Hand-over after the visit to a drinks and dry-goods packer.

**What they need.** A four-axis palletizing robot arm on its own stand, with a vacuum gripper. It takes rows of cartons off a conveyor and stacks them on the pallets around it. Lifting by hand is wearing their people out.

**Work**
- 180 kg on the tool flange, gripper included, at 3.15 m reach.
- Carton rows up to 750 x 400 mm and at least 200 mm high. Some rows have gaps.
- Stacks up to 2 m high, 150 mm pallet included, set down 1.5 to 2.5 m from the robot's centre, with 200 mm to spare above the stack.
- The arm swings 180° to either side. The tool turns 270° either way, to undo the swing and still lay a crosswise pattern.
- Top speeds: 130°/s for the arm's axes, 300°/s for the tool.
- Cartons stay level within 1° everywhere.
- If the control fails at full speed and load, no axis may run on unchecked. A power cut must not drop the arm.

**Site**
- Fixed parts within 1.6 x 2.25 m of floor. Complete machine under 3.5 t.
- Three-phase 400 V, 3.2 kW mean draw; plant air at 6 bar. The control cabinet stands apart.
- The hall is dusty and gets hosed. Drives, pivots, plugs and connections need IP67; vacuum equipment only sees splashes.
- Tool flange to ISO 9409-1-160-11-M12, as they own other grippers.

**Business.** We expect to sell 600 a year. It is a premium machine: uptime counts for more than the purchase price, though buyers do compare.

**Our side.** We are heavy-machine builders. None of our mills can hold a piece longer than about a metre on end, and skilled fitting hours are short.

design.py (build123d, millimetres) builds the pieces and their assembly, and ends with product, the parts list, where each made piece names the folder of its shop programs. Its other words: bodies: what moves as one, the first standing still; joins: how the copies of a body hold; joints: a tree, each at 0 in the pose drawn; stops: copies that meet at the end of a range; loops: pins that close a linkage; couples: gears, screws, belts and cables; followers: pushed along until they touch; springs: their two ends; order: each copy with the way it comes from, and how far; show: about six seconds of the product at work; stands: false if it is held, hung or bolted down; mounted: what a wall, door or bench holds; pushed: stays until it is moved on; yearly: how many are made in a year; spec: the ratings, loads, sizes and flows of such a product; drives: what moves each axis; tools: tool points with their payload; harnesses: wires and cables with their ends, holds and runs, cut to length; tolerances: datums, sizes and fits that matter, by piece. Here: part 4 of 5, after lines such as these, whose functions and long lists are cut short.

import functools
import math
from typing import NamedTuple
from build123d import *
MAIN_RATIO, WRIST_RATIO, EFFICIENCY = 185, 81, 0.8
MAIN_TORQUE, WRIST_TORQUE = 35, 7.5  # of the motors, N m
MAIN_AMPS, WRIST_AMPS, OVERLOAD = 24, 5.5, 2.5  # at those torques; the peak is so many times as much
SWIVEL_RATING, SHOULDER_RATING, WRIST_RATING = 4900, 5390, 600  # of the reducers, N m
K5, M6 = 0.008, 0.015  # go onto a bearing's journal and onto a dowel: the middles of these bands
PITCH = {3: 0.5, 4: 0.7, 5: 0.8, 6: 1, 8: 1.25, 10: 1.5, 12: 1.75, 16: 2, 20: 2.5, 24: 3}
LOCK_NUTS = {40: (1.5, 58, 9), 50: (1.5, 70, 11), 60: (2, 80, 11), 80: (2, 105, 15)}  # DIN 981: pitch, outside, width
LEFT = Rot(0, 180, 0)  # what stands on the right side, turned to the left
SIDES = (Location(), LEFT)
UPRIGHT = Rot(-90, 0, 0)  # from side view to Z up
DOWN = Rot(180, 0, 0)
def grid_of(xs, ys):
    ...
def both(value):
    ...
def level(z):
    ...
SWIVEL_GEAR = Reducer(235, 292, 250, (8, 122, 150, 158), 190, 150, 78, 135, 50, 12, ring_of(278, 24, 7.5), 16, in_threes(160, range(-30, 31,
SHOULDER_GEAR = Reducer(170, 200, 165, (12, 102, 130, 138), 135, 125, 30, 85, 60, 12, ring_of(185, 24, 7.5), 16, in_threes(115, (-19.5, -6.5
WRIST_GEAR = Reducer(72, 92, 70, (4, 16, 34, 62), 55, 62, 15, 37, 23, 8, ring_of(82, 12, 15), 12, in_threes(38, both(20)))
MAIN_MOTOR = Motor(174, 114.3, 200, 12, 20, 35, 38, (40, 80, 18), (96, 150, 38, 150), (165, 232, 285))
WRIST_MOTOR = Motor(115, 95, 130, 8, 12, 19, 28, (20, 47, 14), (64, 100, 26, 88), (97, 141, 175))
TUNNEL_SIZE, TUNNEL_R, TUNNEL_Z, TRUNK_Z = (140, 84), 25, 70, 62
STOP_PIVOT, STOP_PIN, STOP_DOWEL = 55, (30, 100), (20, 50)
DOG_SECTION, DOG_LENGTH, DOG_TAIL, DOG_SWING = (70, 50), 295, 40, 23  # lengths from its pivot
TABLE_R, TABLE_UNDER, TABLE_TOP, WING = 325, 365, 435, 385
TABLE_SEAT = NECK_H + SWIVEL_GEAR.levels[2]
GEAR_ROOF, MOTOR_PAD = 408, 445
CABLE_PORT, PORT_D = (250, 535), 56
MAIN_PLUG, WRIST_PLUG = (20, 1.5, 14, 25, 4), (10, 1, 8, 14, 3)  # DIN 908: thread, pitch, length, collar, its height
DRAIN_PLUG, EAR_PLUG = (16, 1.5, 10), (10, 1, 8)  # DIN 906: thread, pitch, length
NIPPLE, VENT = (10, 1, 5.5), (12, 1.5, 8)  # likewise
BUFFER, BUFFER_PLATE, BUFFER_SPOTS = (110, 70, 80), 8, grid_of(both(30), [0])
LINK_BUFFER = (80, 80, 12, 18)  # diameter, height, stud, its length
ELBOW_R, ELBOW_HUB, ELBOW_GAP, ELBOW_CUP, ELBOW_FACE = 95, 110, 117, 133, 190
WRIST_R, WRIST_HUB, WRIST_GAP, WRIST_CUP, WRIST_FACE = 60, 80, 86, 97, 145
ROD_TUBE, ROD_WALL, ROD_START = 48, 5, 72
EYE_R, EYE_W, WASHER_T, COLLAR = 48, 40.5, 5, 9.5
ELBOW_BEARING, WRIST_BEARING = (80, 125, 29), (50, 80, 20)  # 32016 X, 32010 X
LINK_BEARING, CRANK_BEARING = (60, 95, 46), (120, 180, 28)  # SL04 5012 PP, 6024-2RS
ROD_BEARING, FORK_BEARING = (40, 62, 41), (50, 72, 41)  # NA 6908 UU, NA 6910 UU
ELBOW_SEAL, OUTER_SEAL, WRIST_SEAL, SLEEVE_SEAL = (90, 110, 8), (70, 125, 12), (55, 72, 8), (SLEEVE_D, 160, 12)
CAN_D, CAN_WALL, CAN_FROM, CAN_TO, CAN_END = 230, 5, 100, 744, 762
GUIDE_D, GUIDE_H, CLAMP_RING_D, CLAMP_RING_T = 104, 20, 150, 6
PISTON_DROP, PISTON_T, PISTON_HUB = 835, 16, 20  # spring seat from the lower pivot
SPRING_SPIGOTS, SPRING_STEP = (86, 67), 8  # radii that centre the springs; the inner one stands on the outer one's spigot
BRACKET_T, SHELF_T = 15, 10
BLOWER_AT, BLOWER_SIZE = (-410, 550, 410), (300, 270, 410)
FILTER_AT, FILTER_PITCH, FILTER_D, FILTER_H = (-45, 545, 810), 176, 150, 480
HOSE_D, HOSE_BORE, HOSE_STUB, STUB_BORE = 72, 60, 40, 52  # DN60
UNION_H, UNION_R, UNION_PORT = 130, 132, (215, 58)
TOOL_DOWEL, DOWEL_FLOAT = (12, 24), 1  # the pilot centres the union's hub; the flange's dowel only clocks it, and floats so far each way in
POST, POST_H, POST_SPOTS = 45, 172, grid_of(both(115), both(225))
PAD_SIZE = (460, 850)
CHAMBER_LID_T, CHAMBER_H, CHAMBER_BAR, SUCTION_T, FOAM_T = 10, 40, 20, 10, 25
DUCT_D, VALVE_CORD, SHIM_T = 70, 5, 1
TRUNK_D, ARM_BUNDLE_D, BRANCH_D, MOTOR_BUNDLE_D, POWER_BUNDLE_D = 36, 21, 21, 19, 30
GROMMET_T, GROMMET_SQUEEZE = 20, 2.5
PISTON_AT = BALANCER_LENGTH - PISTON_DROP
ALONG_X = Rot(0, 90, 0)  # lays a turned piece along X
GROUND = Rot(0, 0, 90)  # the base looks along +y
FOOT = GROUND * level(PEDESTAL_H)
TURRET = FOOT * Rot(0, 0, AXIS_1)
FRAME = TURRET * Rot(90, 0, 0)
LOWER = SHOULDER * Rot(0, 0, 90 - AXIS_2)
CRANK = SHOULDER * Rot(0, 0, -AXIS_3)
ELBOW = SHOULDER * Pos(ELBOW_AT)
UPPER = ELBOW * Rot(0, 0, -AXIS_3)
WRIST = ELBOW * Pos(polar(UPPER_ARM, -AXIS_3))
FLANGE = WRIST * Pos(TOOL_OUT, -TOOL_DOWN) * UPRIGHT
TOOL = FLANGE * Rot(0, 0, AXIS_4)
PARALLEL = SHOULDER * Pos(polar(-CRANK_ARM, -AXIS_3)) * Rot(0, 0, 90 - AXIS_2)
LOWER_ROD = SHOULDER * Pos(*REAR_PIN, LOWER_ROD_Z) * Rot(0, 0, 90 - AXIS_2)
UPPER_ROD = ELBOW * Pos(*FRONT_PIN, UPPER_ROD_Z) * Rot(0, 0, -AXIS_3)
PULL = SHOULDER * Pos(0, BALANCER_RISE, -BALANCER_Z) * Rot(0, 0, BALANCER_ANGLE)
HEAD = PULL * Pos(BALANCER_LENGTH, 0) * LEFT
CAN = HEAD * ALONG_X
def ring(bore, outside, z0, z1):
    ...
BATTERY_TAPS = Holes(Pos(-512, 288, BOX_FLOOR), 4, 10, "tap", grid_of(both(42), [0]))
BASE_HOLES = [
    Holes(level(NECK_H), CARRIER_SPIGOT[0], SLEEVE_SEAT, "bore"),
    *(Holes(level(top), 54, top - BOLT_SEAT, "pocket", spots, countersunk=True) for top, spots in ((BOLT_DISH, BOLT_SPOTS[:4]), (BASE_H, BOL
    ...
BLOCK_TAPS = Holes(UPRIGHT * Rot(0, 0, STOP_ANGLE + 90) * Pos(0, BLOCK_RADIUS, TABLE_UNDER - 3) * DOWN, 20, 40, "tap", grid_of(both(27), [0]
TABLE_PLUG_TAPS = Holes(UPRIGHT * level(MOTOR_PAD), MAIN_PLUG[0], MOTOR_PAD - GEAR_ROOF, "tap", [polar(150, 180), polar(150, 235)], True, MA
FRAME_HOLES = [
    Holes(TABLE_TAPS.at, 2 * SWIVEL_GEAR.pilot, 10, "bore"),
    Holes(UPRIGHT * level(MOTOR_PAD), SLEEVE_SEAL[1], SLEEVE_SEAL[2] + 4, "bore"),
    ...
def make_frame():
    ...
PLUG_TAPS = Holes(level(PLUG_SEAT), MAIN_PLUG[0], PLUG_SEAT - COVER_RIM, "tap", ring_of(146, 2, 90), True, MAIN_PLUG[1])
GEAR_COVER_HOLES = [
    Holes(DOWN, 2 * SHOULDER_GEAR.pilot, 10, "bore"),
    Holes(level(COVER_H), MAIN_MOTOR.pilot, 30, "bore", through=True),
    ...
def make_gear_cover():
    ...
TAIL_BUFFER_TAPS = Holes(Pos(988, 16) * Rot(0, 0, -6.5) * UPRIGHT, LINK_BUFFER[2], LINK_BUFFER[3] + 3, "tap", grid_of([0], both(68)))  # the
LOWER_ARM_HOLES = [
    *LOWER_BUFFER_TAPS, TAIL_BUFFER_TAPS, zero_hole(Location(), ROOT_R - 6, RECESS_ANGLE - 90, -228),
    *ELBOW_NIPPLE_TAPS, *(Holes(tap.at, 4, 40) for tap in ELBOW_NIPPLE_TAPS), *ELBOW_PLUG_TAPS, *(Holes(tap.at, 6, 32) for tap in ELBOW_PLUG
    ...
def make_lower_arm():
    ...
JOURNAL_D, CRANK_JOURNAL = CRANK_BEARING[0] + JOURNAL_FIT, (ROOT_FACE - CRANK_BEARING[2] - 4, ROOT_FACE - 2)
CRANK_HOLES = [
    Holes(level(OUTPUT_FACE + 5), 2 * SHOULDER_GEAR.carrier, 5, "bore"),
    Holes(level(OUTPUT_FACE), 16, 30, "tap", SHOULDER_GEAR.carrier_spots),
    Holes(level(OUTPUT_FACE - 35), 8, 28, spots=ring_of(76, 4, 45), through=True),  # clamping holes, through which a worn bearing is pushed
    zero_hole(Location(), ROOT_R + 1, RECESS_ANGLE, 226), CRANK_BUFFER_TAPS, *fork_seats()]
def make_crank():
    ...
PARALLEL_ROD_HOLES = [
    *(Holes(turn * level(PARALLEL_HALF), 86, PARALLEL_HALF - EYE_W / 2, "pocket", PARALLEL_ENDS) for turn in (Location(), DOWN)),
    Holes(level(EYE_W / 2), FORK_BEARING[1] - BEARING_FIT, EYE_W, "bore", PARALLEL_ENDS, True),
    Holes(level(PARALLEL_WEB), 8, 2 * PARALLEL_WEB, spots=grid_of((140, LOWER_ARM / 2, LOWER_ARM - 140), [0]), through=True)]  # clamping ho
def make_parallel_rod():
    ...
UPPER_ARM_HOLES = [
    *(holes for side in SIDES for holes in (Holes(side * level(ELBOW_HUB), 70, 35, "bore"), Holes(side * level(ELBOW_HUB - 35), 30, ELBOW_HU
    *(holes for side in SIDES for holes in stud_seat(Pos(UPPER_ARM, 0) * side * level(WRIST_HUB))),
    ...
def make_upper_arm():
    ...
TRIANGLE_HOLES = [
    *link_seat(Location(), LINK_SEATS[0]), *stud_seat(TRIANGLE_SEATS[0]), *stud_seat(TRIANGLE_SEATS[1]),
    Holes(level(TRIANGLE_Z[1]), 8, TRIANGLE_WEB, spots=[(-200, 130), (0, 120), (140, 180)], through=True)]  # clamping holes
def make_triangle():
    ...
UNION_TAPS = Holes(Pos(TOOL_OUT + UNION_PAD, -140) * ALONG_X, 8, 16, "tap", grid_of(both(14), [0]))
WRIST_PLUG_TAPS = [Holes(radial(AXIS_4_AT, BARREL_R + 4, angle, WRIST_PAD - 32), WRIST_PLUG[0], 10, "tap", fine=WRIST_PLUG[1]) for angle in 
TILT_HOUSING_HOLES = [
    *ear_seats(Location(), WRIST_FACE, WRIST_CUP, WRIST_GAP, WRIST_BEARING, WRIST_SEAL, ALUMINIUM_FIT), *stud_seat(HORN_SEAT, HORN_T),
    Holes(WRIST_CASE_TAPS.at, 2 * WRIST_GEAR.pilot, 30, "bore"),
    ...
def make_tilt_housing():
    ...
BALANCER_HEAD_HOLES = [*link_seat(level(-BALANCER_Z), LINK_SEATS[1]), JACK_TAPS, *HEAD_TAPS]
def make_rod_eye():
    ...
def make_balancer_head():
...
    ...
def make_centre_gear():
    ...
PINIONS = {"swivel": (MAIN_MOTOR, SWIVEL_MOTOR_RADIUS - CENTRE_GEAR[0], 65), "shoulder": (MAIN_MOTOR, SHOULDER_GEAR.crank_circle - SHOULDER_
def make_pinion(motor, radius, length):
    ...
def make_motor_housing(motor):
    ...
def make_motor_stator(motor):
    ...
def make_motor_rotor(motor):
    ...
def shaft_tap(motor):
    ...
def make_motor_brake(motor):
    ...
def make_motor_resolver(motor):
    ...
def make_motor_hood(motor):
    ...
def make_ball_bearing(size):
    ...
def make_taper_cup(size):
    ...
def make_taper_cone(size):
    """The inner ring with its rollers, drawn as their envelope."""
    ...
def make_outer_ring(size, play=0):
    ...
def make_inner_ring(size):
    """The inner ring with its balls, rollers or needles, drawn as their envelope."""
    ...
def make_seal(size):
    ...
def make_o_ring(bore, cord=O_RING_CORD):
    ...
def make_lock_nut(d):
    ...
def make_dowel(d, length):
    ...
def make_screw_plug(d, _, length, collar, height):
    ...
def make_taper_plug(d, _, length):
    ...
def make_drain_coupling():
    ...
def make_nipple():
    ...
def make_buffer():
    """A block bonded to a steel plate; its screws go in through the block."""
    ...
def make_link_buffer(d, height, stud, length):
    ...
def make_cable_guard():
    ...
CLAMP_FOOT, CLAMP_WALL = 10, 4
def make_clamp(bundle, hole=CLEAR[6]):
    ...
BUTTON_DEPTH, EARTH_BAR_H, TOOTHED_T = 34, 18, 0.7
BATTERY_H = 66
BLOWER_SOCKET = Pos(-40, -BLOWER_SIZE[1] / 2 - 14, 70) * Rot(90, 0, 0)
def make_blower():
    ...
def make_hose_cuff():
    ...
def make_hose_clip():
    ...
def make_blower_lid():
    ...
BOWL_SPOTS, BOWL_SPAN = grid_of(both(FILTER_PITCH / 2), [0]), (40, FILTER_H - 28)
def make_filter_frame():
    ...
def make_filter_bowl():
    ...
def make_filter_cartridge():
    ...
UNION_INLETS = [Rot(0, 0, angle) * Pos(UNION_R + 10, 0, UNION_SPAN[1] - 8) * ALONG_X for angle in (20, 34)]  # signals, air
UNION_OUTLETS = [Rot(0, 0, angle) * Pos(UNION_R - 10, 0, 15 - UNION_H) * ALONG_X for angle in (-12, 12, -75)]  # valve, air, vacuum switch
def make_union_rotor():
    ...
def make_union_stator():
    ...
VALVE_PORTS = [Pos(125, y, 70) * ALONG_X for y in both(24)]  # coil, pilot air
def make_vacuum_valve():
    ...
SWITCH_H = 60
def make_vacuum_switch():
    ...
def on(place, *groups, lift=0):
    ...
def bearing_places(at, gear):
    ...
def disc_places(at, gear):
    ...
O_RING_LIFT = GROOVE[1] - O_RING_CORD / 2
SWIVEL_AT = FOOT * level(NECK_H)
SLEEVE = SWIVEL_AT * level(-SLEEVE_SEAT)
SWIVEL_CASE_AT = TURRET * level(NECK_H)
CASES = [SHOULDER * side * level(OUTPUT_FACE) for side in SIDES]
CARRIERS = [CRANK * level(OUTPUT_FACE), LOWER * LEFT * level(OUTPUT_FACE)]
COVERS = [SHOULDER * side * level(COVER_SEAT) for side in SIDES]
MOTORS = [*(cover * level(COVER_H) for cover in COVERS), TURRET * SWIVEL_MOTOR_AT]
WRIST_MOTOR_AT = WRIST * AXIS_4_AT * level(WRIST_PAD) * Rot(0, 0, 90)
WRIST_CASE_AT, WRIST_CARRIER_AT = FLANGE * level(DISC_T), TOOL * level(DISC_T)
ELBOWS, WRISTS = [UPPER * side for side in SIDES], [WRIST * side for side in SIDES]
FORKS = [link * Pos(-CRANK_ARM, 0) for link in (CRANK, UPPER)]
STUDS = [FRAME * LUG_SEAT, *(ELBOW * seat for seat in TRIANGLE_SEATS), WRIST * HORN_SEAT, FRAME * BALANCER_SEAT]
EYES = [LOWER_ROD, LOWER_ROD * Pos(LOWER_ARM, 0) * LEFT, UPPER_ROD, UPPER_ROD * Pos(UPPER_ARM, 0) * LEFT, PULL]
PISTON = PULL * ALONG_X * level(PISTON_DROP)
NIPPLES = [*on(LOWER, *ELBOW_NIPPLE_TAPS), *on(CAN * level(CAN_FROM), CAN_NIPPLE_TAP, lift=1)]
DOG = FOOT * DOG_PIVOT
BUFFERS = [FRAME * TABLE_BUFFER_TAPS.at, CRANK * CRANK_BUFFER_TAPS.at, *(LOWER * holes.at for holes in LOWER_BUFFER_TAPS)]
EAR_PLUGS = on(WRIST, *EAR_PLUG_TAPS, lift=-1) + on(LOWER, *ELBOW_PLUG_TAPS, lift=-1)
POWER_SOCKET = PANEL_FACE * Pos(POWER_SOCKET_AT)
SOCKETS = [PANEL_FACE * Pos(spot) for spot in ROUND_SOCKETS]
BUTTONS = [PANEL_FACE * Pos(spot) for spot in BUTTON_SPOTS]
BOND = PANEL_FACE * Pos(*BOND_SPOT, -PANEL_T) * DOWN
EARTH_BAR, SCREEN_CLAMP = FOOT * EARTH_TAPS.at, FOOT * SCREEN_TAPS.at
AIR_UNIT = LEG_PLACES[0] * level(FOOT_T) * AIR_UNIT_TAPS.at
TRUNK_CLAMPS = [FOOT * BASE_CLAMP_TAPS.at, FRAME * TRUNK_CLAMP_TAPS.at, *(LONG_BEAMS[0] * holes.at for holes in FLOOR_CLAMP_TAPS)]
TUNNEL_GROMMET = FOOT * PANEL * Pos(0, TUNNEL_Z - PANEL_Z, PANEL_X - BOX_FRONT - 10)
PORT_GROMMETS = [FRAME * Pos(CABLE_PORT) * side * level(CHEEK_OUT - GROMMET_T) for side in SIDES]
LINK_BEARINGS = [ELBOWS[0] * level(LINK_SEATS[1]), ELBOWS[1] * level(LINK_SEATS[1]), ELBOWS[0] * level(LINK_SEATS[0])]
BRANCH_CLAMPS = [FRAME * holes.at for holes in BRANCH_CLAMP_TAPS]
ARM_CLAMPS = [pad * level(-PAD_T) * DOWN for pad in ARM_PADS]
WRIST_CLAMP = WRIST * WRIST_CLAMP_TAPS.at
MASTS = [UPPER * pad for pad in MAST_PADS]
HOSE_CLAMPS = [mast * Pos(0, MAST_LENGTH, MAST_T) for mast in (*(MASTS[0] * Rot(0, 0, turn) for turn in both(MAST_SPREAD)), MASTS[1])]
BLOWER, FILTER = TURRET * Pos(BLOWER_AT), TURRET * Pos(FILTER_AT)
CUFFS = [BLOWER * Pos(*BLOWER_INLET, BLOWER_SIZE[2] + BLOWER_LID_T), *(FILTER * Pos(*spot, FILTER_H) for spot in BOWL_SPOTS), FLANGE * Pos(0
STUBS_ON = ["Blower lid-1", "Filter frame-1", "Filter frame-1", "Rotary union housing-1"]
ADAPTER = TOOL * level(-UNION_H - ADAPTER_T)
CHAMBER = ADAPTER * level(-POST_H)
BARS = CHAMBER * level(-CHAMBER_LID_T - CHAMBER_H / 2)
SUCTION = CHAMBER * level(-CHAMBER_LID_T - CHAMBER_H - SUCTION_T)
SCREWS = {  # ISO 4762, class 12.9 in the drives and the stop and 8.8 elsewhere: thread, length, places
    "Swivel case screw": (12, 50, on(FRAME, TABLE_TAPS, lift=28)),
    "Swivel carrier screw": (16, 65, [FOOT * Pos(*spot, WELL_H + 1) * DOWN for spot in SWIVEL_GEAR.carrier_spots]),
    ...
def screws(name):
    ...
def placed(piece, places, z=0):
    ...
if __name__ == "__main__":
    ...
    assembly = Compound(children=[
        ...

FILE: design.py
        DOG * Rot(0, 0, DOG_SWING) * UPRIGHT * level(-DOG_TAIL) * make_stop_dog(),  # Stop dog-1
        FRAME * BLOCK_TAPS.at * make_stop_block(),  # Stop block-1

        SWIVEL_AT * make_reducer_carrier(SWIVEL_GEAR),  # Swivel reducer carrier-1
        SWIVEL_CASE_AT * make_reducer_case(SWIVEL_GEAR),  # Swivel reducer case-1
        *placed(make_reducer_bearing(SWIVEL_GEAR), bearing_places(SWIVEL_AT, SWIVEL_GEAR)),  # Swivel reducer bearing
        *placed(make_reducer_disc(SWIVEL_GEAR), disc_places(SWIVEL_AT, SWIVEL_GEAR)),  # Swivel reducer disc
        *placed(make_reducer_crankshaft(SWIVEL_GEAR), [SWIVEL_AT * Pos(spot) for spot in crank_spots(SWIVEL_GEAR)]),  # Swivel reducer crankshaft
        SWIVEL_AT * level(SWIVEL_GEAR.levels[0]) * make_reducer_seal(SWIVEL_GEAR),  # Swivel reducer seal-1
        SWIVEL_AT * make_centre_gear(),  # Centre gear-1
        MOTORS[2] * make_pinion(*PINIONS["swivel"]),  # Swivel pinion-1
        FOOT * level(TABLE_SEAT - O_RING_LIFT) * make_o_ring(2 * SWIVEL_GEAR.pilot + 4),  # Swivel O-ring-1
        SLEEVE * make_cable_sleeve(),  # Cable sleeve-1
        SLEEVE * level(sum(SLEEVE_GROOVE) / 2) * make_o_ring(SLEEVE_O_RING),  # Sleeve O-ring-1
        FOOT * level(MOTOR_PAD - 4) * DOWN * make_seal(SLEEVE_SEAL),  # Sleeve seal-1
        FRAME * make_frame(),  # Frame-1
        *placed(make_buffer(), BUFFERS),  # Buffer
        *placed(make_port_grommet(), PORT_GROMMETS),  # Port grommet

        *placed(make_reducer_carrier(SHOULDER_GEAR), CARRIERS),  # Shoulder reducer carrier
        *placed(make_o_ring(CARRIER_O_RINGS[0]), CARRIERS, O_RING_LIFT),  # Inner carrier O-ring
        *placed(make_o_ring(CARRIER_O_RINGS[1]), CARRIERS, O_RING_LIFT),  # Outer carrier O-ring
        *placed(make_reducer_case(SHOULDER_GEAR), CASES),  # Shoulder reducer case
        *placed(make_reducer_bearing(SHOULDER_GEAR), [at for case in CASES for at in bearing_places(case, SHOULDER_GEAR)]),  # Shoulder reducer bearing
        *placed(make_reducer_disc(SHOULDER_GEAR), [at for carrier in CARRIERS for at in disc_places(carrier, SHOULDER_GEAR)]),  # Shoulder reducer disc
        *placed(make_reducer_crankshaft(SHOULDER_GEAR), [carrier * Pos(spot) for carrier in CARRIERS for spot in crank_spots(SHOULDER_GEAR)]),  # Shoulder reducer crankshaft
        *placed(make_reducer_seal(SHOULDER_GEAR), CASES, SHOULDER_GEAR.levels[0]),  # Shoulder reducer seal
        *placed(make_pinion(*PINIONS["shoulder"]), MOTORS[:2]),  # Shoulder pinion
        *placed(make_o_ring(2 * SHOULDER_GEAR.pilot + 4), COVERS, -O_RING_LIFT),  # Cover O-ring
        *placed(make_gear_cover(), COVERS),  # Gear cover
        *placed(make_screw_plug(*MAIN_PLUG), [on(cover, PLUG_TAPS)[0] for cover in COVERS] + on(FRAME, TABLE_PLUG_TAPS)),  # Oil plug
        *placed(make_drain_coupling(), [on(cover, PLUG_TAPS)[1] for cover in COVERS]),  # Drain coupling
        *placed(make_motor_housing(MAIN_MOTOR), MOTORS),  # Main motor housing
        *placed(make_motor_stator(MAIN_MOTOR), MOTORS),  # Main motor stator
        *placed(make_motor_rotor(MAIN_MOTOR), MOTORS),  # Main motor rotor
        *placed(make_ball_bearing(MAIN_MOTOR.bearing), [at * level(z) for at in MOTORS for z in (0, MAIN_MOTOR.levels[0])]),  # Main motor bearing
        *placed(make_motor_brake(MAIN_MOTOR), MOTORS),  # Main motor brake
        *placed(make_motor_resolver(MAIN_MOTOR), MOTORS),  # Main motor resolver
        *placed(make_motor_hood(MAIN_MOTOR), MOTORS),  # Main motor hood
        *placed(make_o_ring(MAIN_MOTOR.o_ring), MOTORS, O_RING_LIFT),  # Motor O-ring

        LOWER * make_lower_arm(),  # Lower arm-1
        *placed(make_link_buffer(*LINK_BUFFER), on(LOWER, TAIL_BUFFER_TAPS)),  # Link buffer
        *placed(make_nipple(), NIPPLES),  # Grease nipple
        CRANK * make_crank(),  # Crank-1
        LOWER * level(CRANK_JOURNAL[1] - CRANK_BEARING[2]) * make_outer_ring(CRANK_BEARING),  # Crank bearing outer-1
        CRANK * level(CRANK_JOURNAL[1] - CRANK_BEARING[2]) * make_inner_ring(CRANK_BEARING),  # Crank bearing inner-1
        UPPER * make_upper_arm(),  # Upper arm-1
        UPPER * make_cable_guard(),  # Cable guard-1
        *placed(make_elbow_shaft(), ELBOWS),  # Elbow shaft
        *placed(make_seal(ELBOW_SEAL), ELBOWS, ELBOW_GAP + 2),  # Elbow seal
        *placed(make_taper_cup(ELBOW_BEARING), ELBOWS, ELBOW_CUP),  # Elbow bearing outer
        *placed(make_taper_cone(ELBOW_BEARING), ELBOWS, ELBOW_CUP),  # Elbow bearing inner
        *placed(make_lock_nut(80), ELBOWS, ELBOW_NUT),  # Elbow nut
        *placed(make_seal(OUTER_SEAL), ELBOWS, ELBOW_FACE - OUTER_SEAL[2]),  # Outer elbow seal
        PARALLEL * make_parallel_rod(),  # Parallel rod-1
        *placed(make_fork_pin(), FORKS),  # Fork pin
        *placed(make_fork_sleeve(), FORKS),  # Fork sleeve
        *placed(make_outer_ring(FORK_BEARING, 0.3), FORKS, -FORK_BEARING[2] / 2),  # Fork bearing outer
        *placed(make_inner_ring(FORK_BEARING), FORKS, -FORK_BEARING[2] / 2),  # Fork bearing inner
        *placed(make_fork_washer(), [fork * side for fork in FORKS for side in SIDES], FORK_BEARING[2] / 2),  # Fork washer
        *placed(make_lock_nut(50), [fork * LEFT for fork in FORKS], -FORK_NUT),  # Fork nut

        ELBOW * make_triangle(),  # Triangle-1
        *placed(make_outer_ring(LINK_BEARING), LINK_BEARINGS),  # Link bearing outer
        *placed(make_inner_ring(LINK_BEARING), LINK_BEARINGS),  # Link bearing inner
        ELBOWS[1] * make_link_spacer(),  # Link spacer-1
        *placed(make_lock_nut(60), ELBOWS, LINK_NUT),  # Link nut
        *placed(make_link_cap(), ELBOWS),  # Link cap
        LOWER_ROD * ALONG_X * level(ROD_START) * make_lower_rod_tube(),  # Lower rod tube-1
        UPPER_ROD * ALONG_X * level(ROD_START) * make_upper_rod_tube(),  # Upper rod tube-1
        *placed(make_rod_eye(), EYES),  # Rod eye
        *placed(make_rod_stud(), STUDS),  # Rod stud
        *placed(make_outer_ring(ROD_BEARING, 0.3), STUDS, COLLAR + WASHER_T),  # Rod bearing outer
        *placed(make_inner_ring(ROD_BEARING), STUDS, COLLAR + WASHER_T),  # Rod bearing inner
        *placed(make_rod_washer(), [stud * level(z) for stud in STUDS for z in (COLLAR, STUD_NUT - WASHER_T)]),  # Rod washer
        *placed(make_lock_nut(40), STUDS, STUD_NUT),  # Rod nut

        HEAD * make_balancer_head(),  # Balancer head-1
        CAN * level(CAN_FROM) * make_balancer_tube(),  # Balancer tube-1
        CAN * make_balancer_cap(),  # Balancer cap-1
        CAN * level(CAN_END - GUIDE_H) * make_guide_ring(),  # Guide ring-1
        CAN * level(CAN_END) * make_clamp_ring(),  # Clamp ring-1
        PULL * ALONG_X * make_pull_rod(),  # Pull rod-1
        PULL * ALONG_X * make_rod_plug(),  # Rod plug-1
        PISTON * make_piston(),  # Piston-1
        PISTON * make_guide_band(),  # Guide band-1
        PISTON * level(PISTON_T) * make_lock_nut(80),  # Piston nut-1
        CAN * level(PISTON_AT) * make_outer_spring(),  # Outer spring-1
        CAN * level(PISTON_AT + SPRING_STEP) * make_inner_spring(),  # Inner spring-1

        WRIST * make_tilt_housing(),  # Tilt housing-1
        *placed(make_wrist_shaft(), WRISTS),  # Wrist shaft
        *placed(make_seal(WRIST_SEAL), [at * level(WRIST_CUP - 2) * DOWN for at in WRISTS]),  # Wrist seal
        *placed(make_taper_cup(WRIST_BEARING), WRISTS, WRIST_CUP),  # Wrist bearing outer
        *placed(make_taper_cone(WRIST_BEARING), WRISTS, WRIST_CUP),  # Wrist bearing inner
        *placed(make_lock_nut(50), WRISTS, WRIST_NUT),  # Wrist nut
        *placed(make_wrist_cap(), WRISTS),  # Wrist cap
        WRIST_CARRIER_AT * make_reducer_carrier(WRIST_GEAR),  # Wrist reducer carrier-1
        WRIST_CASE_AT * make_reducer_case(WRIST_GEAR),  # Wrist reducer case-1
        *placed(make_reducer_bearing(WRIST_GEAR), bearing_places(WRIST_CASE_AT, WRIST_GEAR)),  # Wrist reducer bearing
        *placed(make_reducer_disc(WRIST_GEAR), disc_places(WRIST_CARRIER_AT, WRIST_GEAR)),  # Wrist reducer disc
        *placed(make_reducer_crankshaft(WRIST_GEAR), [WRIST_CARRIER_AT * Pos(spot) for spot in crank_spots(WRIST_GEAR)]),  # Wrist reducer crankshaft
        WRIST_CASE_AT * level(WRIST_GEAR.levels[0]) * make_reducer_seal(WRIST_GEAR),  # Wrist reducer seal-1
        WRIST_MOTOR_AT * make_pinion(*PINIONS["wrist"]),  # Wrist pinion-1
        WRIST_CASE_AT * level(WRIST_GEAR.levels[2] - O_RING_LIFT) * make_o_ring(2 * WRIST_GEAR.pilot + 4),  # Wrist O-ring-1
        WRIST_MOTOR_AT * make_motor_housing(WRIST_MOTOR),  # Wrist motor housing-1
        WRIST_MOTOR_AT * make_motor_stator(WRIST_MOTOR),  # Wrist motor stator-1
        WRIST_MOTOR_AT * make_motor_rotor(WRIST_MOTOR),  # Wrist motor rotor-1
        *placed(make_ball_bearing(WRIST_MOTOR.bearing), [WRIST_MOTOR_AT * level(z) for z in (0, WRIST_MOTOR.levels[0])]),  # Wrist motor bearing
        WRIST_MOTOR_AT * make_motor_brake(WRIST_MOTOR),  # Wrist motor brake-1
        WRIST_MOTOR_AT * make_motor_resolver(WRIST_MOTOR),  # Wrist motor resolver-1
        WRIST_MOTOR_AT * make_motor_hood(WRIST_MOTOR),  # Wrist motor hood-1
        WRIST_MOTOR_AT * level(O_RING_LIFT) * make_o_ring(WRIST_MOTOR.o_ring),  # Flange O-ring-1
        *placed(make_screw_plug(*WRIST_PLUG), on(WRIST, *WRIST_PLUG_TAPS) + on(WRIST_CARRIER_AT, WRIST_DRAIN_TAP)),  # Grease plug
        *placed(make_taper_plug(*EAR_PLUG), EAR_PLUGS),  # Ear plug
        TOOL * make_turning_disc(),  # Turning disc-1

        *placed(make_clamp(TRUNK_D), TRUNK_CLAMPS),  # Trunk clamp
        *placed(make_clamp(BRANCH_D), BRANCH_CLAMPS),  # Branch clamp
        *placed(make_clamp(ARM_BUNDLE_D, 6), ARM_CLAMPS),  # Arm clamp
        WRIST_CLAMP * make_clamp(ARM_BUNDLE_D),  # Wrist clamp-1
        MASTS[0] * make_tail_bracket(),  # Tail bracket-1
        MASTS[1] * make_hose_mast(),  # Hose mast-1
        *placed(make_clamp(HOSE_D), HOSE_CLAMPS),  # Hose clamp
        FRAME * level(-WING - BRACKET_T) * make_vacuum_bracket(),  # Vacuum bracket-1
        TURRET * level(BLOWER_AT[2] - SHELF_T) * make_blower_shelf(),  # Blower shelf-1
        TURRET * level(FILTER_AT[2] - SHELF_T) * make_filter_deck(),  # Filter deck-1
        *placed(make_gusset(), [TURRET * Pos(x, WING + BRACKET_T, z - SHELF_T) * Location(Plane.YZ) for x, z in GUSSETS]),  # Gusset
        BLOWER * make_blower(),  # Blower-1
        BLOWER * level(BLOWER_SIZE[2]) * make_blower_lid(),  # Blower lid-1
        FILTER * make_filter_frame(),  # Filter frame-1
        *placed(make_filter_bowl(), [FILTER * Pos(spot) for spot in BOWL_SPOTS]),  # Filter bowl
        *placed(make_filter_cartridge(), [FILTER * Pos(spot) for spot in BOWL_SPOTS]),  # Filter cartridge
        *placed(make_hose_cuff(), CUFFS),  # Hose cuff
        *placed(make_hose_clip(), CUFFS),  # Hose clip

        FLANGE * make_union_stator(),  # Rotary union housing-1
        TOOL * make_union_rotor(),  # Rotary union hub-1
        *placed(ring(8.1, 14, 0, SHIM_T), on(WRIST, UNION_TAPS)),  # Torque arm shim
        *placed(make_o_ring(DUCT_O_RING), [TOOL * level(-UNION_H), CHAMBER], O_RING_LIFT),  # Duct O-ring
        *placed(make_dowel(TOOL_DOWEL[0] + M6, TOOL_DOWEL[1]), [TOOL * Pos(TOOL_SPOTS[0]), TOOL * Pos(*TOOL_SPOTS[0], -UNION_H) * DOWN], -TOOL_DOWEL[1] / 2),  # Tool dowel
        ADAPTER * make_adapter_plate(),  # Adapter plate-1
        *placed(make_gripper_post(), [CHAMBER * Pos(spot) for spot in POST_SPOTS]),  # Gripper post
        CHAMBER * level(-CHAMBER_LID_T) * make_chamber_lid(),  # Chamber lid-1
        *placed(make_long_bar(), [BARS * Pos(x, PAD_SIZE[1] / 2) * Rot(90, 0, 0) for x in both(BAR_AT[0])]),  # Long bar
        *placed(make_short_bar(), [BARS * Pos(-SHORT_BAR / 2, y) * Rot(90, 90, 0) for y in both(BAR_AT[1])]),  # Short bar
        SUCTION * make_suction_plate(),  # Suction plate-1
        SUCTION * level(-FOAM_T) * make_foam_pad(),  # Foam pad-1
        *placed(ring(6.4, 12, 0, 1.6), [CHAMBER * Pos(spot) for spot in CHAMBER_SPOTS]),  # Chamber washer
        CHAMBER * make_vacuum_valve(),  # Vacuum valve-1
        ADAPTER * level(-0.4 * VALVE_CORD) * make_o_ring(DUCT_D, VALVE_CORD),  # Valve O-ring-1
        CHAMBER * Pos(SWITCH_AT) * make_vacuum_switch(),  # Vacuum switch-1

        *screws("Swivel case screw"),  # Swivel case screw
        *screws("Swivel carrier screw"),  # Swivel carrier screw
        *screws("Bottom screw"),  # Bottom screw
        *screws("Lid screw"),  # Lid screw
        *screws("Panel screw"),  # Panel screw
        *screws("Socket screw"),  # Socket screw
        *screws("Battery screw"),  # Battery screw
        *screws("Board screw"),  # Board screw
        *screws("Earth screw"),  # Earth screw
        *screws("Bond screw"),  # Bond screw
        *screws("Screen clamp screw"),  # Screen clamp screw
        *screws("Sleeve screw"),  # Sleeve screw
        *screws("Air unit screw"),  # Air unit screw
        *screws("Stop block screw"),  # Stop block screw
        *screws("Buffer screw with thread lock"),  # Buffer screw with thread lock
        *screws("Shoulder carrier screw"),  # Shoulder carrier screw
        *screws("Cover screw"),  # Cover screw
        *screws("Motor screw"),  # Motor screw
        *screws("Pinion screw with thread lock"),  # Pinion screw with thread lock
        *screws("Wrist motor screw"),  # Wrist motor screw
        *screws("Wrist case screw"),  # Wrist case screw
        *screws("Disc screw with thread lock"),  # Disc screw with thread lock
        *screws("Head screw with thread lock"),  # Head screw with thread lock
        *screws("Clamp ring screw"),  # Clamp ring screw
        *screws("Cable clamp screw"),  # Cable clamp screw
        *screws("Floor clamp screw"),  # Floor clamp screw
        *screws("Arm clamp screw"),  # Arm clamp screw
        *screws("Bracket screw with thread lock"),  # Bracket screw with thread lock
        *screws("Unit screw"),  # Unit screw
        *screws("Mast screw with thread lock"),  # Mast screw with thread lock
        *screws("Hose clamp screw"),  # Hose clamp screw
        *screws("Torque arm screw"),  # Torque arm screw
        *screws("Tool screw"),  # Tool screw
        *screws("Post screw"),  # Post screw
        *screws("Valve screw"),  # Valve screw
        *screws("Chamber screw"),  # Chamber screw
    ])


def point(place, x=0, y=0, z=0):
    return [round(v, 3) for v in (place * Pos(x, y, z)).position]


def toward(place, x, y, z):
    return [round(v, 8) for v in (place * Pos(x, y, z)).position - place.position]


# ---- Wiring; its way inside. The controller stands in a cabinet of its own, with the stop buttons, the contactors that cut the drives, and the tool axis's monitor, which listens on the RS-485 line and trips them.
# Rails, all from the controller:
#   3 x 400 V from four servo drives, 24 A at the rated torque and 60 A at the peak (axes 1 to 3), 5.5 A and 14 A (axis 4): power socket, one screened cable to each motor
#   3 x 400 V, 4.5 A from a motor starter: power socket, one cable to the blower
#   earth: the power socket's leading contact, earth bar on the base, a terminal each for the five motors and the connector plate; the power cables' screens lie bare in the screen clamp
#   24 V, 3.1 A through both safety contactors: power socket, brake board (fuse 5 A), the closed contact of each release button, a pair in each motor's cable to its brake; LIFTED reports back
#   24 V, 0.9 A for release by hand: power socket, brake board (fuse 2 A), the arming button and one release button, both held
#   24 V, 0.1 A and RS-485: signal socket, measurement board (fuse 0.5 A), one screened cable to each resolver; a 7.2 V battery (fuse 0.5 A) backs the board up
#   24 V, 0.2 A, one output and one input: customer socket, slip ring, the gripper's valve coil and vacuum switch
#   air, 6 bar from the plant: service unit, inlet, rotary union, the valve's pilot
def end(copy, by, place, out=(0, 0, 1), **more):
    return {"on": copy, "by": by, "at": point(place), "out": toward(place, *out), "row": toward(place, *((0, 1, 0) if out[0] else (1, 0, 0))), **more}


def behind(copy, by, socket, **more):
    return end(copy, by, socket * level(-12), (0, 0, -1), **more)


def cuff(k):
    return end(STUBS_ON[k - 1], "fitting", CUFFS[k - 1] * level(HOSE_STUB))


def held(copy, place, bundle):
    return {"by": copy, "at": point(place, 0, 0, bundle / 2 + CLAMP_WALL), "along": toward(place, 1, 0, 0)}


def through(copy, place, y=0):
    return {"by": copy, "at": point(place, 0, y, GROMMET_T / 2), "along": toward(place, 0, 0, 1)}


def breakout(place, spot, along):
    return {"at": point(place, *spot), "along": toward(place, *along)}


def led(place, *spots):
    return [point(place, *spot) for spot in spots]


def cable(kind, start, finish, nets, pins, far_pins, colours, amps):
    return {"kind": kind, "from": start, "to": finish, "cores": [[net, str(a), str(b), colour, amps * (not net.startswith(("PE", "SCREEN")))] for net, a, b, colour in zip(nets.split(), pins, far_pins, colours.split())]}


def hose(kind, d, colour, start, finish):
    return {"kind": f"{colour} {kind}", "d": d, "from": start, "to": finish}


PHASES, SIGNALS = "brown black grey green-yellow", "white brown green yellow grey pink"
AXIS_MOTORS = {1: ("Main motor hood-3", MOTORS[2], MAIN_MOTOR), 2: ("Main motor hood-2", MOTORS[1], MAIN_MOTOR), 3: ("Main motor hood-1", MOTORS[0], MAIN_MOTOR), 4: ("Wrist motor hood-1", WRIST_MOTOR_AT, WRIST_MOTOR)}
POWER_LINES = [*((f"motor {axis}", 4, MAIN_AMPS, 12.5) for axis in (1, 2, 3)), ("motor 4", 1.5, WRIST_AMPS, 10), ("blower", 1.5, 4.5, 8)]  # to, mm2, amps, the cable's diameter
POWER_PINS = {**{str(pin): point(POWER_SOCKET, x, y, -12) for pin, (x, y) in enumerate(grid_of(range(-35, 6, 10), (-9, 0, 9)), 1)}, "PE": point(POWER_SOCKET, -48, 0, -12)}
BUTTON_PINS = {1: (1, 8, 5), 2: (2, 9, 6), 3: (3, 10, 12), 4: (4, 11, 13)}  # on the brake board: common, closed and open contact of each release button
WELL_LOOP = [(-270, 10, 60), (-170, -40, 50), (-90, -120, 42), (20, -150, 40), (118, -100, 40), (150, 0, 42), (105, 100, 50), (10, 120, 66), (-45, 60, 100), (-12, 5, 190), (-15, 0, 390)]  # it winds and unwinds with axis 1


def power_cable(k, unit, size, amps, d):
    """Three phases and earth, and a pair for the brake where there is one."""
    braked = k in AXIS_MOTORS
    line = cable(f"4x{size}{'+2x0.75' * braked} screened torsion robot cable PTFE 600 V", "jackets", unit, f"U{k} V{k} W{k} PE{k}", range(6 * k - 5, 6 * k - 1), (1, 2, 6, 3), PHASES, amps)
    pair = [[f"BRAKE{k}", str(6 * k - 1), "4", "white 0.75 mm2", 0.9], [f"RETURN{k}", str(6 * k), "5", "blue 0.75 mm2", 0.9]]
    return line | {"d": d, "cores": line["cores"] + pair * braked}


def bared_cores(k, _, size, amps, __):
    """The cores of a power cable between the end of its jacket and their terminals."""
    phases = [[f"{phase}{k}", f"power.{3 * k - 2 + n}", f"jackets.{6 * k - 5 + n}", f"{size} mm2 PTFE flex 600 V {colour}", amps] for n, (phase, colour) in enumerate(zip("UVW", PHASES.split()))]
    pair = [[f"BRAKE{k}", f"brake {k}.1", f"jackets.{6 * k - 1}", "0.75 mm2 PTFE flex white", 0.9], [f"GND>RETURN{k}", f"brake {k}.2", f"jackets.{6 * k}", "0.75 mm2 PTFE flex blue", 0.9]]
    return [*phases, [f"PE{k}", f"earth.{k}", f"jackets.{6 * k - 2}", f"{size} mm2 PTFE flex green-yellow"], *pair * (k in AXIS_MOTORS)]


ROBOT_HARNESS = {  # the sockets are wired while the connector plate is still off
    "name": "Robot", "after": "Torque arm screw-1",
    "ends": {
        "power": behind("Power socket-1", "ferrule", POWER_SOCKET * Pos(-15, 0), pins=POWER_PINS), "customer": behind("Round socket-2", "solder", SOCKETS[1], pitch=3), "air": behind("Air inlet-1", "fitting", SOCKETS[2]),
        "earth": end("Earth bar-1", "ferrule", EARTH_BAR * Rot(0, 0, 90) * level(EARTH_BAR_H), pitch=10), "bond": end("Bond screw-1", "ring M6", BOND, (1, 0, 0), row=toward(BOND, 0, 0, 1)),
        "jackets": {"by": "strip", "at": point(SCREEN_CLAMP, -57, 0, POWER_BUNDLE_D / 2 + CLAMP_WALL), "along": toward(SCREEN_CLAMP, -1, 0, 0)},
        **{f"{what} {axis}": {"board": board, "ref": f"J{axis + 1}", "keyed": "numbered, and of stepped lengths"} for axis in AXIS_MOTORS for what, board in (("brake", "Brake board-1"), ("input", "Measurement board-1"))},
        **{f"{what} {axis}": end(hood, plug, at * Pos(motor.socket(k)), (0, -1, 0)) for axis, (hood, at, motor) in AXIS_MOTORS.items() for k, (what, plug) in enumerate((("motor", "M23 6"), ("resolver", "M12 8")))},
        "blower": end("Blower-1", "M23 6", BLOWER * BLOWER_SOCKET, keyed="insert turned by 80 degrees"),
        "slip ring": end("Rotary union housing-1", "M12 4", FLANGE * UNION_INLETS[0]), "union": end("Rotary union housing-1", "fitting", FLANGE * UNION_INLETS[1])},

    "holds": {
        "left": breakout(FOOT, (-500, 100, 125), (0, 1, 0)), "right": breakout(FOOT, (-545, -182, 118), (0, 0, 1)), "fan": breakout(FOOT, (-545, -60, 145), (0, 1, 0)),
        "screens": held("Screen clamp-1", SCREEN_CLAMP, POWER_BUNDLE_D),
        **{f"trunk {k}": held(f"Trunk clamp-{k}", at, TRUNK_D) for k, at in enumerate(TRUNK_CLAMPS[:2], 1)},
        **{f"branch {k}": held(f"Branch clamp-{k}", at, BRANCH_D) for k, at in enumerate(BRANCH_CLAMPS, 1)},
        **{f"arm {k}": held(f"Arm clamp-{k}", at, ARM_BUNDLE_D) for k, at in enumerate(ARM_CLAMPS, 1)}, "wrist": held("Wrist clamp-1", WRIST_CLAMP, ARM_BUNDLE_D),
        "tunnel": through("Tunnel grommet-1", TUNNEL_GROMMET, TRUNK_Z - TUNNEL_Z), "port 3": through("Port grommet-1", PORT_GROMMETS[0]), "port 2": through("Port grommet-2", PORT_GROMMETS[1]),
        **{f"cheek {axis}": breakout(FRAME, (CABLE_PORT[0] + 25, CABLE_PORT[1] - 5, way * 540), (0, 0, 1)) for axis, way in ((3, 1), (2, -1))}},
    "runs": [
        ["jackets", 57, "screens", 163, "trunk 1"], {"via": ["jackets", 72, "right", 150, "fan", 205, *led(FOOT, (-522, 5, 135), (-535, 22, 88)), "power"], "cover": "ties"}, {"via": ["fan", 210, "earth"], "cover": "ties"}, ["fan", 185, "bond"],
        ["customer", 260, *led(FOOT, (-570, -105, 105)), "trunk 1"], ["air", 385, *led(FOOT, (-565, 215, 105), (-555, 60, 85)), "trunk 1"], ["left", 190, *led(FOOT, (-530, 40, 95)), "trunk 1"],
        *([side, shortest + 25 * axis, f"{what} {axis}"] for side, what, shortest in (("left", "input", 76), ("right", "brake", 95)) for axis in AXIS_MOTORS),
        ["trunk 1", 62, "tunnel", 1500, *led(FOOT, *WELL_LOOP), *led(TURRET, (25, 0, 480)), "trunk 2"],
        *({"via": ["trunk 2", 450, *led(FRAME, (215, 510, way * 45), (*CABLE_PORT, way * 200)), f"port {axis}", 178, f"cheek {axis}"], "cover": "sleeve"} for axis, way in ((3, 1), (2, -1))),
        *([f"cheek {axis}", length, f"{what} {axis}"] for axis in (2, 3) for what, length in (("motor", 215), ("resolver", 230))),
        {"via": ["trunk 2", 410, *led(TURRET, (215, -50, 480), (215, -160, 465), (140, -215, 458)), "branch 1", 435, *led(TURRET, (-130, -185, 457)), "branch 2"], "cover": "sleeve"},
        *(["branch 2", 470, *led(TURRET, (-320, 110, 490), (-365, y, 620)), f"{what} 1"] for what, y in (("motor", 205), ("resolver", 170))), ["branch 2", 430, "blower"],
        {"via": ["trunk 2", 880, *led(FRAME, (250, 560, 0), (290, 760, 10)), *led(LOWER, (130, -70, 10), (305, -95, 62)), "arm 1", 440, "arm 2", 860,
                 *led(LOWER, (1000, -68, 35), (1170, -35, 5)), *led(UPPER, (30, 10, 0), (180, 140, 15)), "arm 3", 807, *led(UPPER, (660, 150, 10), (900, 122, 25)), "arm 4", 650,
                 *led(UPPER, (1205, 86, 24), (1262, 138, -15), (1370, 140, -75)), "wrist"], "cover": "braid"},
        *(["wrist", length, *led(WRIST, (370, -48, -115), (x, -5, -70)), f"{what} 4"] for what, x, length in (("motor", 465, 440), ("resolver", 440, 400))),
        ["wrist", 505, *led(WRIST, (400, -60, -115), (500, -180, -95)), "slip ring"], ["wrist", 520, *led(WRIST, (380, -55, -135), (470, -150, -160), (440, -255, -125)), "union"]],
    "wires": [["PE", "power.PE", "earth.6", "6 mm2 flex green-yellow"], ["PE", "bond.1", "earth.7", "4 mm2 flex green-yellow"], *(wire for k, line in enumerate(POWER_LINES, 1) for wire in bared_cores(k, *line))],
    "cables": [
        *(power_cable(k, *line) for k, line in enumerate(POWER_LINES, 1)),
        *(cable("6x0.25 screened robot cable, twisted pairs", f"input {axis}", f"resolver {axis}", f"EXC{(axis + 1) // 2} GND S{axis} GND C{axis} GND SCREEN", (1, 5, 2, 6, 3, 7, 8), (*range(1, 7), 8), SIGNALS + " drain", 0.03) for axis in AXIS_MOTORS),
        cable("4x0.25 screened robot cable", "customer", "slip ring", "TOOL24V VALVE TOOL0V VACUUM", range(1, 5), range(1, 5), "brown white blue black", 0.2), hose("PU hose", 10, "blue", "air", "union")]}
HARNESSES = [
    ROBOT_HARNESS,
    {"name": "Serial line", "after": "Torque arm screw-1", "ends": {"socket": behind("Round socket-1", "solder", SOCKETS[0], pitch=3), "board": {"board": "Measurement board-1", "ref": "J1"}}, "runs": [["socket", 165, "board"]],
     "cables": [cable("4x0.25 screened cable, twisted pairs", "socket", "board", "+24V GND A B SCREEN", range(1, 6), (1, 4, 2, 5, 6), "white brown green yellow drain", 0.1)]},
    {"name": "Brake supply", "after": "Torque arm screw-1",  # from a module of its own in the power socket, apart from the 400 V cores
     "ends": {"socket": behind("Power socket-1", "ferrule", POWER_SOCKET * Pos(35, 0) * Rot(0, 0, 90), pitch=6), "board": {"board": "Brake board-1", "ref": "J1"}},
     "runs": [{"via": ["socket", 240, *led(FOOT, (-565, -42, 100), (-510, -110, 115)), "board"], "cover": "sleeve"}],
     "wires": [[net, f"socket.{pin}", f"board.{pin}", f"0.75 mm2 flex {colour}", amps] for pin, (net, colour, amps) in enumerate((("FEED", "red", 3.1), ("HAND", "orange", 0.9), ("GND", "blue", 3.1), ("LIFTED", "white", 0.01)), 1)]},
    {"name": "Buttons", "after": "Torque arm screw-1",
     "ends": {"board": {"board": "Brake board-1", "ref": "J6"}, **{f"button {k}": end(f"Release button-{k}", "solder", at * level(-BUTTON_DEPTH), (0, 0, -1), pitch=5) for k, at in enumerate(BUTTONS, 1)}},
     "holds": {"fan": breakout(FOOT, (-505, -260, 135), (0, 0, 1))}, "runs": [["board", 90, "fan"], *(["fan", 150, f"button {k}"] for k in range(1, 6))],
     "wires": [*([net, f"board.{BUTTON_PINS[axis][n]}", f"button {axis}.{n + 1}", f"0.75 mm2 flex {colour}", 0.9] for axis in AXIS_MOTORS for n, (net, colour) in enumerate(((f"BRAKE{axis}", "white"), ("AUTO", "red"), ("ARMED", "violet")))),
               ["MANUAL", "board.7", "button 5.1", "0.75 mm2 flex orange", 0.9], ["ARMED", "board.14", "button 5.3", "0.75 mm2 flex violet", 0.9]]},
    {"name": "Battery", "after": "Battery screw-1", "ends": {"cell": end("Backup battery-1", "lead", FOOT * BATTERY_TAPS.at * level(BATTERY_H)), "board": {"board": "Measurement board-1", "ref": "J6"}}, "runs": [["cell", 100, "board"]],
     "wires": [["VBAT", "cell.1", "board.1", "AWG24 red", 0.05], ["GND", "cell.2", "board.2", "AWG24 black", 0.05]]},
    *({"name": name, "ends": {"hub": end("Rotary union hub-1", by, TOOL * outlet), "unit": end(unit, by, CHAMBER * port)}, "runs": [["hub", length, *led(ADAPTER, *way), "unit"]], "cables": [line]} for name, by, outlet, unit, port, length, way, line in (
        ("Valve coil", "M12 4", UNION_OUTLETS[0], "Vacuum valve-1", VALVE_PORTS[0], 225, [(235, -35, -35)], cable("2x0.34 cable", "hub", "unit", "VALVE TOOL0V", (4, 3), (4, 3), "black blue", 0.15)),
        ("Pilot air", "fitting", UNION_OUTLETS[1], "Vacuum valve-1", VALVE_PORTS[1], 245, [(205, 35, -35)], hose("PU hose", 8, "blue", "hub", "unit")),
        ("Vacuum switch", "M12 4", UNION_OUTLETS[2], "Vacuum switch-1", Pos(*SWITCH_AT, SWITCH_H), 255, [(55, -270, 32)], cable("3x0.25 cable", "hub", "unit", "TOOL24V TOOL0V VACUUM", (1, 3, 4), (1, 3, 4), "brown blue black", 0.05)))),
    {"name": "Floor", "ends": {
        "power": end("Power socket-1", "heavy-duty 24", POWER_SOCKET * level(28), amps=40), "signal": end("Round socket-1", "M23 8", SOCKETS[0] * level(22)), "air": end("Air inlet-1", "fitting", SOCKETS[2] * level(22)),
        "customer": end("Round socket-2", "M23 8", SOCKETS[1] * level(22), keyed="insert turned by 80 degrees"), "air unit": end("Air service unit-1", "fitting", AIR_UNIT * Pos(0, -55, 45), (0, -1, 0)),
        "controller": {"by": "open", "at": point(GROUND, -665, -640, 30), "out": [0, 0, 1], "row": toward(GROUND, 0, 1, 0)}},
     "holds": {f"beam {k}": held(f"Trunk clamp-{k + 2}", at, TRUNK_D) for k, at in enumerate(TRUNK_CLAMPS[2:], 1)},
     "runs": [*([unit, length, *led(FOOT, *way), "beam 1"] for unit, length, way in (
                  ("power", 680, [(-840, 30, 20), (-800, 30, -100), (-660, -110, -110)]), ("signal", 665, [(-790, 150, 30), (-690, 40, -90)]), ("air", 820, [(-750, 265, 30), (-690, 160, -130)]), ("customer", 450, [(-790, -130, 30), (-700, -130, -75)]))),
              {"via": ["beam 1", 242, "beam 2", 985, *led(FOOT, (-650, -680, -230), (-665, -670, -600)), "controller"], "cover": "ties"}, ["beam 2", 710, *led(FOOT, (-690, -800, -200), (-650, -960, -340)), "air unit"]],
     "cables": [*({"kind": f"grey ready-made {unit} cable", "d": d, "from": unit, "to": "controller"} for unit, d in (("power", 23), ("signal", 9), ("customer", 9))), hose("PU hose", 10, "blue", "air", "air unit")]},
    {"name": "Blower hose", "ends": {"blower": cuff(1), "filter": cuff(2)},
     "runs": [["blower", 1505, *led(TURRET, (-549, 548, 1108), (-606, 548, 1353), (-552, 548, 1520), (-383, 548, 1616), (-205, 548, 1545)), "filter"]], "cables": [hose("wire-spiral PU suction hose", HOSE_D, "brown", "blower", "filter")]},
    {"name": "Vacuum hose", "ends": {"filter": cuff(3), "union": cuff(4)},
     "holds": {f"mast {k}": held(f"Hose clamp-{k}", at, HOSE_D) for k, at in enumerate(HOSE_CLAMPS, 1)},
     "runs": [["filter", 2020, *led(TURRET, (5, 645, 1565), (50, 820, 1730), (235, 930, 1855), (455, 870, 1950), (585, 670, 2025), (590, 435, 2110), (620, 235, 2255)), "mast 1"],
              ["mast 1", 228, "mast 2", 960, "mast 3", 1650, *led(UPPER, (900, 330, -420)), *led(WRIST, (260, 250, -400)), "union"]], "cables": [hose("wire-spiral PU suction hose", HOSE_D, "brown", "filter", "union")]}]


# ---- The product
def of(piece, *numbers):
    """Names of copies: of("Pin", 2) is Pin-2, of("Pin", 1, 4) is Pin-1 to Pin-4."""
    return [f"{piece}-{k}" for k in range(numbers[0], numbers[-1] + 1)]


def each(*pieces, k=1):
    return [f"{piece}-{k}" for piece in pieces]


def all_of(*names):
    return [copy for name in names for copy in of(name, 1, len(SCREWS[name][2]))]


def share(piece, k, count):
    """The k-th set of so many copies."""
    return of(piece, (k - 1) * count + 1, k * count)


def motor_fixed(motor, k=1):
    return [*(f"{motor} motor {part}-{k}" for part in ("housing", "stator", "brake", "resolver", "hood")), *share(f"{motor} motor bearing", k, 2)]


def case_side(gear, k=1):
    return [f"{gear} reducer case-{k}", f"{gear} reducer seal-{k}", *share(f"{gear} reducer bearing", k, 2)]


def carrier_side(gear, k=1):
    return [f"{gear} reducer carrier-{k}", *share(f"{gear} reducer disc", k, 2), *share(f"{gear} reducer crankshaft", k, 3)]


def carrier_seals(k):
    return each("Inner carrier O-ring", "Outer carrier O-ring", k=k)


def stud_side(k):
    return [*each("Rod stud", "Rod bearing inner", "Rod nut", k=k), *share("Rod washer", k, 2)]


def fork_side(k):
    return [*each("Fork pin", "Fork sleeve", "Fork bearing inner", "Fork nut", k=k), *share("Fork washer", k, 2)]


def buffers(*numbers):
    return [copy for k in numbers for copy in (f"Buffer-{k}", *share("Buffer screw with thread lock", k, 2))]


def bearing(name, k=1):
    return each(f"{name} bearing outer", f"{name} bearing inner", k=k)


def tapped(*groups):
    return [{"male": False, "d": h.d, "pitch": h.pitch, "from": point(at), "to": point(at, 0, 0, -h.depth)} for h in groups if h.kind == "tap" for at in h.places()]


def thread(d, pitch, z0, z1, male=True):
    return {"male": male, "d": d, "pitch": pitch, "from": [0, 0, z0], "to": [0, 0, z1]}


WHITE, BLACK, CREAM, GREY = "#ecebe2 paint", "#17181a paint", "#e2ddc4 paint", "#85837a paint"
IRON, STEEL, SHAFT_STEEL, FREE_STEEL, ALUMINIUM = "ductile iron", "mild steel S235", "alloy steel 42CrMo4", "free-cutting steel 11SMnPb30", "aluminium 6061-T6"
CAST_HOLES = {"Base": BASE_HOLES, "Frame": FRAME_HOLES, "Gear cover": GEAR_COVER_HOLES, "Lower arm": LOWER_ARM_HOLES, "Crank": CRANK_HOLES, "Upper arm": UPPER_ARM_HOLES, "Triangle": TRIANGLE_HOLES,
              "Tilt housing": TILT_HOUSING_HOLES, "Parallel rod": PARALLEL_ROD_HOLES, "Balancer head": BALANCER_HEAD_HOLES}
ALL_HOLES = {**CAST_HOLES, **TURNED_HOLES, **FLAT_HOLES, **{name: holes for name, (_, _, holes) in SAWN.items()}}
MADE = [
    (IRON, WHITE, ["Base", "Frame", "Gear cover", "Lower arm", "Crank", "Parallel rod", "Upper arm", "Triangle", "Balancer head"]),
    ("aluminium A356", WHITE, ["Tilt housing"]),
    (STEEL, BLACK, ["Foot plate", "Pedestal leg", "Long beam", "End beam", "Cross beam", "Pedestal top", "Connector plate"]),
    (STEEL, CREAM, ["Vacuum bracket", "Blower shelf", "Filter deck", "Gusset"]),
    (STEEL, GREY, ["Box lid", "Bottom cover", "Hose mast", "Tail bracket"]),
    (STEEL, WHITE, ["Clamp ring"]),
    ("structural steel S355", WHITE, ["Rod eye", "Lower rod tube", "Upper rod tube", "Balancer tube", "Balancer cap", "Rod plug", "Stop block"]),
    ("structural steel S355", "chrome", ["Pull rod"]),
    ("structural steel S355", "blackened steel", ["Stop dog"]),
    (IRON, "blackened steel", ["Piston"]),
    (SHAFT_STEEL, "steel", ["Wrist shaft", "Elbow shaft", "Fork sleeve"]),
    (SHAFT_STEEL, WHITE, ["Rod stud", "Fork pin"]),
    (FREE_STEEL, WHITE, ["Link cap", "Wrist cap"]),
    (FREE_STEEL, "steel", ["Link spacer"]),
    ("phosphor bronze", WHITE, ["Rod washer", "Fork washer"]),
    ("phosphor bronze", "bronze", ["Guide band"]),
    ("steel C45", "blackened steel", ["Turning disc", "Cable sleeve"]),
    ("spring steel", "blackened steel", ["Outer spring", "Inner spring"]),
    ("acetal (POM)", "black plastic", ["Guide ring"]),
    ("rubber NBR", "black rubber", ["Tunnel grommet", "Port grommet"]),
    (ALUMINIUM, "aluminium", ["Adapter plate", "Gripper post", "Chamber lid"]),
    (ALUMINIUM, BLACK, ["Long bar", "Short bar", "Suction plate"]),
    ("foam", "black rubber", ["Foam pad", "Lid gasket", "Panel gasket"]),
    ("FR4", "green plastic", ["Measurement board", "Brake board"])]


def made(name, material, finish):
    threads = tapped(*ALL_HOLES.get(name, [])) + [thread(*sizes) for sizes in THREADS.get(name, [])]
    return {"folder": name.lower().replace(" ", "_"), "material": material, "finish": finish, **({"threads": threads} if threads else {})}


def bought(what, grams, finish="steel", material="steel", threads=None):
    return {"bought": what, "grams": grams, "finish": finish, "material": material, **({"threads": threads} if threads else {})}


def reducer_pieces(name, what, gear, grams):
    looks = {"case": (WHITE,), "carrier": ("steel", "steel", None if gear is SHOULDER_GEAR else tapped(carrier_taps(gear), *[WRIST_DRAIN_TAP] * (gear is WRIST_GEAR))), "bearing": (), "disc": (), "crankshaft": (), "seal": ("black rubber", "rubber NBR")}
    return {f"{name} reducer {part}": bought(what, mass, *look) for (part, look), mass in zip(looks.items(), grams)}


def motor_pieces(name, what, motor, grams):
    looks = {"housing": (WHITE, "aluminium"), "stator": ("copper",), "rotor": ("steel", "steel", tapped(shaft_tap(motor))), "bearing": (), "brake": ("blackened steel",), "resolver": (), "hood": (WHITE, "aluminium")}
    return {f"{name} motor {part}": bought(what, mass, *look) for (part, look), mass in zip(looks.items(), grams)}


def bearing_pieces(name, what, size, *grams):
    return {f"{name} bearing {part}": bought("{}, {} x {} x {}".format(what, *size), mass, "ground steel", "bearing steel 100Cr6") for part, mass in zip(("outer", "inner"), grams)}


def lock_nut(d, grams, finish="steel"):
    pitch, _, width = LOCK_NUTS[d]
    return bought(f"slotted lock nut KM{d // 5}, M{d}x{pitch}, with thread lock", grams, finish, threads=[thread(d, pitch, 0, width, False)])


def seal(size, grams):
    return bought("rotary shaft seal {} x {} x {}, type A, nbr".format(*size), grams, "black rubber", "rubber NBR")


def screwed_in(what, size, grams, finish="zinc steel", material="steel"):
    d, pitch, length = size[:3]
    return bought(what.format(f"M{d}x{pitch}"), grams, finish, material, [thread(d, pitch, 0, -length)])


def screw_plug(size, grams):
    return screwed_in("screw plug DIN908 {} with captive seal", size, grams)


def clamp(bundle, grams, threads=None):
    return bought(f"hinged cable clamp {bundle} mm", grams, "black plastic", "PA6", threads)


SWIVEL_UNIT = f"hollow cycloidal reducer, size 500C, {SWIVEL_RATING} N m, ratio {MAIN_RATIO} with centre gear and pinion"
SHOULDER_UNIT = f"cycloidal reducer, size 550E, {SHOULDER_RATING} N m, ratio {MAIN_RATIO}, with pinion"
WRIST_UNIT = f"cycloidal reducer, size 60N, {WRIST_RATING} N m, ratio {WRIST_RATIO}, with pinion"
BLOWER_UNIT = "side channel vacuum blower 400 V 2.2 kW in a sound hood"
FILTER_UNIT = "twin vacuum filter DN60 with clear bowls"
UNION_UNIT = "robot rotary union for flange 160, vacuum DN60, one air way, 4-way slip ring"
BUTTON_UNIT = f"push button {BUTTON_D} mm with guard collar, IP67, momentary, one changeover contact, 24 V 3 A DC-13"
PAINTED_OVER = ("Cover screw", "Motor screw", "Wrist motor screw", "Arm clamp screw")
PIECES = {
    **{name: made(name, material, finish) for material, finish, names in MADE for name in names},
    **{name: {"bought": f"ISO4762 M{d}x{length}", "finish": WHITE if name in PAINTED_OVER else "zinc steel"} for name, (d, length, _) in SCREWS.items()},
    **reducer_pieces("Swivel", SWIVEL_UNIT, SWIVEL_GEAR, (58000, 57000, 4000, 13000, 1700, 200)),
    **reducer_pieces("Shoulder", SHOULDER_UNIT, SHOULDER_GEAR, (23000, 25000, 1900, 6500, 2000, 100)),
    **reducer_pieces("Wrist", WRIST_UNIT, WRIST_GEAR, (3300, 2600, 180, 650, 150, 15)),
    "Centre gear": bought(SWIVEL_UNIT, 13000), "Swivel pinion": bought(SWIVEL_UNIT, 1050), "Shoulder pinion": bought(SHOULDER_UNIT, 450), "Wrist pinion": bought(WRIST_UNIT, 100),
    **motor_pieces("Main", f"AC servomotor 400 V 5.5 kW, {MAIN_TORQUE} N m and {MAIN_AMPS} A to 1500 rpm, {OVERLOAD} times that at the peak, 4200 rpm at most, with resolver and 24 V brake 50 N m", MAIN_MOTOR, (6000, 9800, 7200, 370, 4200, 300, 750)),
    **motor_pieces("Wrist", f"AC servomotor 400 V 2 kW, {WRIST_TORQUE} N m and {WRIST_AMPS} A to 2500 rpm, {OVERLOAD} times that at the peak, 4500 rpm at most, with resolver and 24 V brake 12 N m", WRIST_MOTOR, (1800, 2600, 1850, 110, 1000, 200, 300)),
    **bearing_pieces("Elbow", "taper roller bearing 32016", ELBOW_BEARING, 340, 940), **bearing_pieces("Wrist", "taper roller bearing 32010", WRIST_BEARING, 100, 280),
    **bearing_pieces("Link", "sealed double-row roller bearing SL04 5012", LINK_BEARING, 520, 680), **bearing_pieces("Crank", "sealed ball bearing 6024 C4", CRANK_BEARING, 1000, 1100),
    **bearing_pieces("Rod", "sealed needle bearing NA6908UU C3", ROD_BEARING, 200, 240), **bearing_pieces("Fork", "sealed needle bearing NA6910UU C3", FORK_BEARING, 230, 290),
    "Elbow nut": lock_nut(80, 400), "Link nut": lock_nut(60, 170), "Wrist nut": lock_nut(50, 140), "Fork nut": lock_nut(50, 140, WHITE), "Piston nut": lock_nut(80, 400), "Rod nut": lock_nut(40, 85, WHITE),
    "Elbow seal": seal(ELBOW_SEAL, 40), "Outer elbow seal": seal(OUTER_SEAL, 130), "Wrist seal": seal(WRIST_SEAL, 20), "Sleeve seal": seal(SLEEVE_SEAL, 120),
    **{f"{name} O-ring": {"bought": f"ORING {bore}x{O_RING_CORD}"} for name, bore in (
        ("Swivel", 2 * SWIVEL_GEAR.pilot + 4), ("Cover", 2 * SHOULDER_GEAR.pilot + 4), ("Wrist", 2 * WRIST_GEAR.pilot + 4), ("Motor", MAIN_MOTOR.o_ring), ("Flange", WRIST_MOTOR.o_ring),
        ("Inner carrier", CARRIER_O_RINGS[0]), ("Outer carrier", CARRIER_O_RINGS[1]), ("Sleeve", SLEEVE_O_RING), ("Duct", DUCT_O_RING), ("Drain", DRAIN_O_RING))},
    "Valve O-ring": {"bought": f"ORING {DUCT_D}x{VALVE_CORD}"},
    "Torque arm shim": bought(f"shim ring 8 x 14 x {SHIM_T}, steel, DIN 988", 1),
    "Base bolt": {"bought": "ISO4017 M24x80", "finish": "blackened steel"}, "Base washer": {"bought": "ISO7089 M24", "finish": "blackened steel"},
    "Earth washer": bought("toothed washer DIN 6798 A 6.4", 0.4, "zinc steel"), "Chamber washer": {"bought": "ISO7089 M6"},
    "Guide pin": {"bought": "ISO2338 20x35"}, "Stop pin": bought("hardened pull dowel {} x {}, ISO 8735".format(*STOP_PIN), 500, "ground steel"), "Stop dowel": bought("hardened dowel {} x {}, ISO 8734".format(*STOP_DOWEL), 122, "ground steel"),
    "Tool dowel": bought("hardened dowel {} x {}, ISO 8734".format(*TOOL_DOWEL), 21, "ground steel"),
    "Oil plug": screw_plug(MAIN_PLUG, 42), "Grease plug": screw_plug(WRIST_PLUG, 7),
    "Drain plug": screwed_in("taper plug DIN906 {} with sealant", DRAIN_PLUG, 12), "Ear plug": screwed_in("taper plug DIN906 {} with sealant", EAR_PLUG, 4, WHITE),
    "Drain coupling": screwed_in("oil drain coupling {} with captive seal and dust cap", MAIN_PLUG, 190, "blackened steel"),
    "Grease nipple": screwed_in("grease nipple DIN71412 A {}", NIPPLE, 6), "Vent": screwed_in("membrane vent {}, IP67", VENT, 16, "steel", "stainless steel 304"),
    "Buffer": bought("solid polyurethane block buffer {} x {} x {} on a steel plate, 65 Shore D, 3500 J and 260 kN at 27 mm".format(*BUFFER), 1050, "#b5b6b0 plastic", "rubber"),
    "Link buffer": bought("solid polyurethane buffer {} x {} with stud M{}, 65 Shore D, 1800 J and 150 kN at 24 mm".format(*LINK_BUFFER), 600, "#b5b6b0 plastic", "rubber", [thread(LINK_BUFFER[2], PITCH[LINK_BUFFER[2]], 0, -LINK_BUFFER[3])]),
    "Cable guard": bought("rubber edge guard, endless, 400 long", 90, "black rubber", "rubber EPDM"),
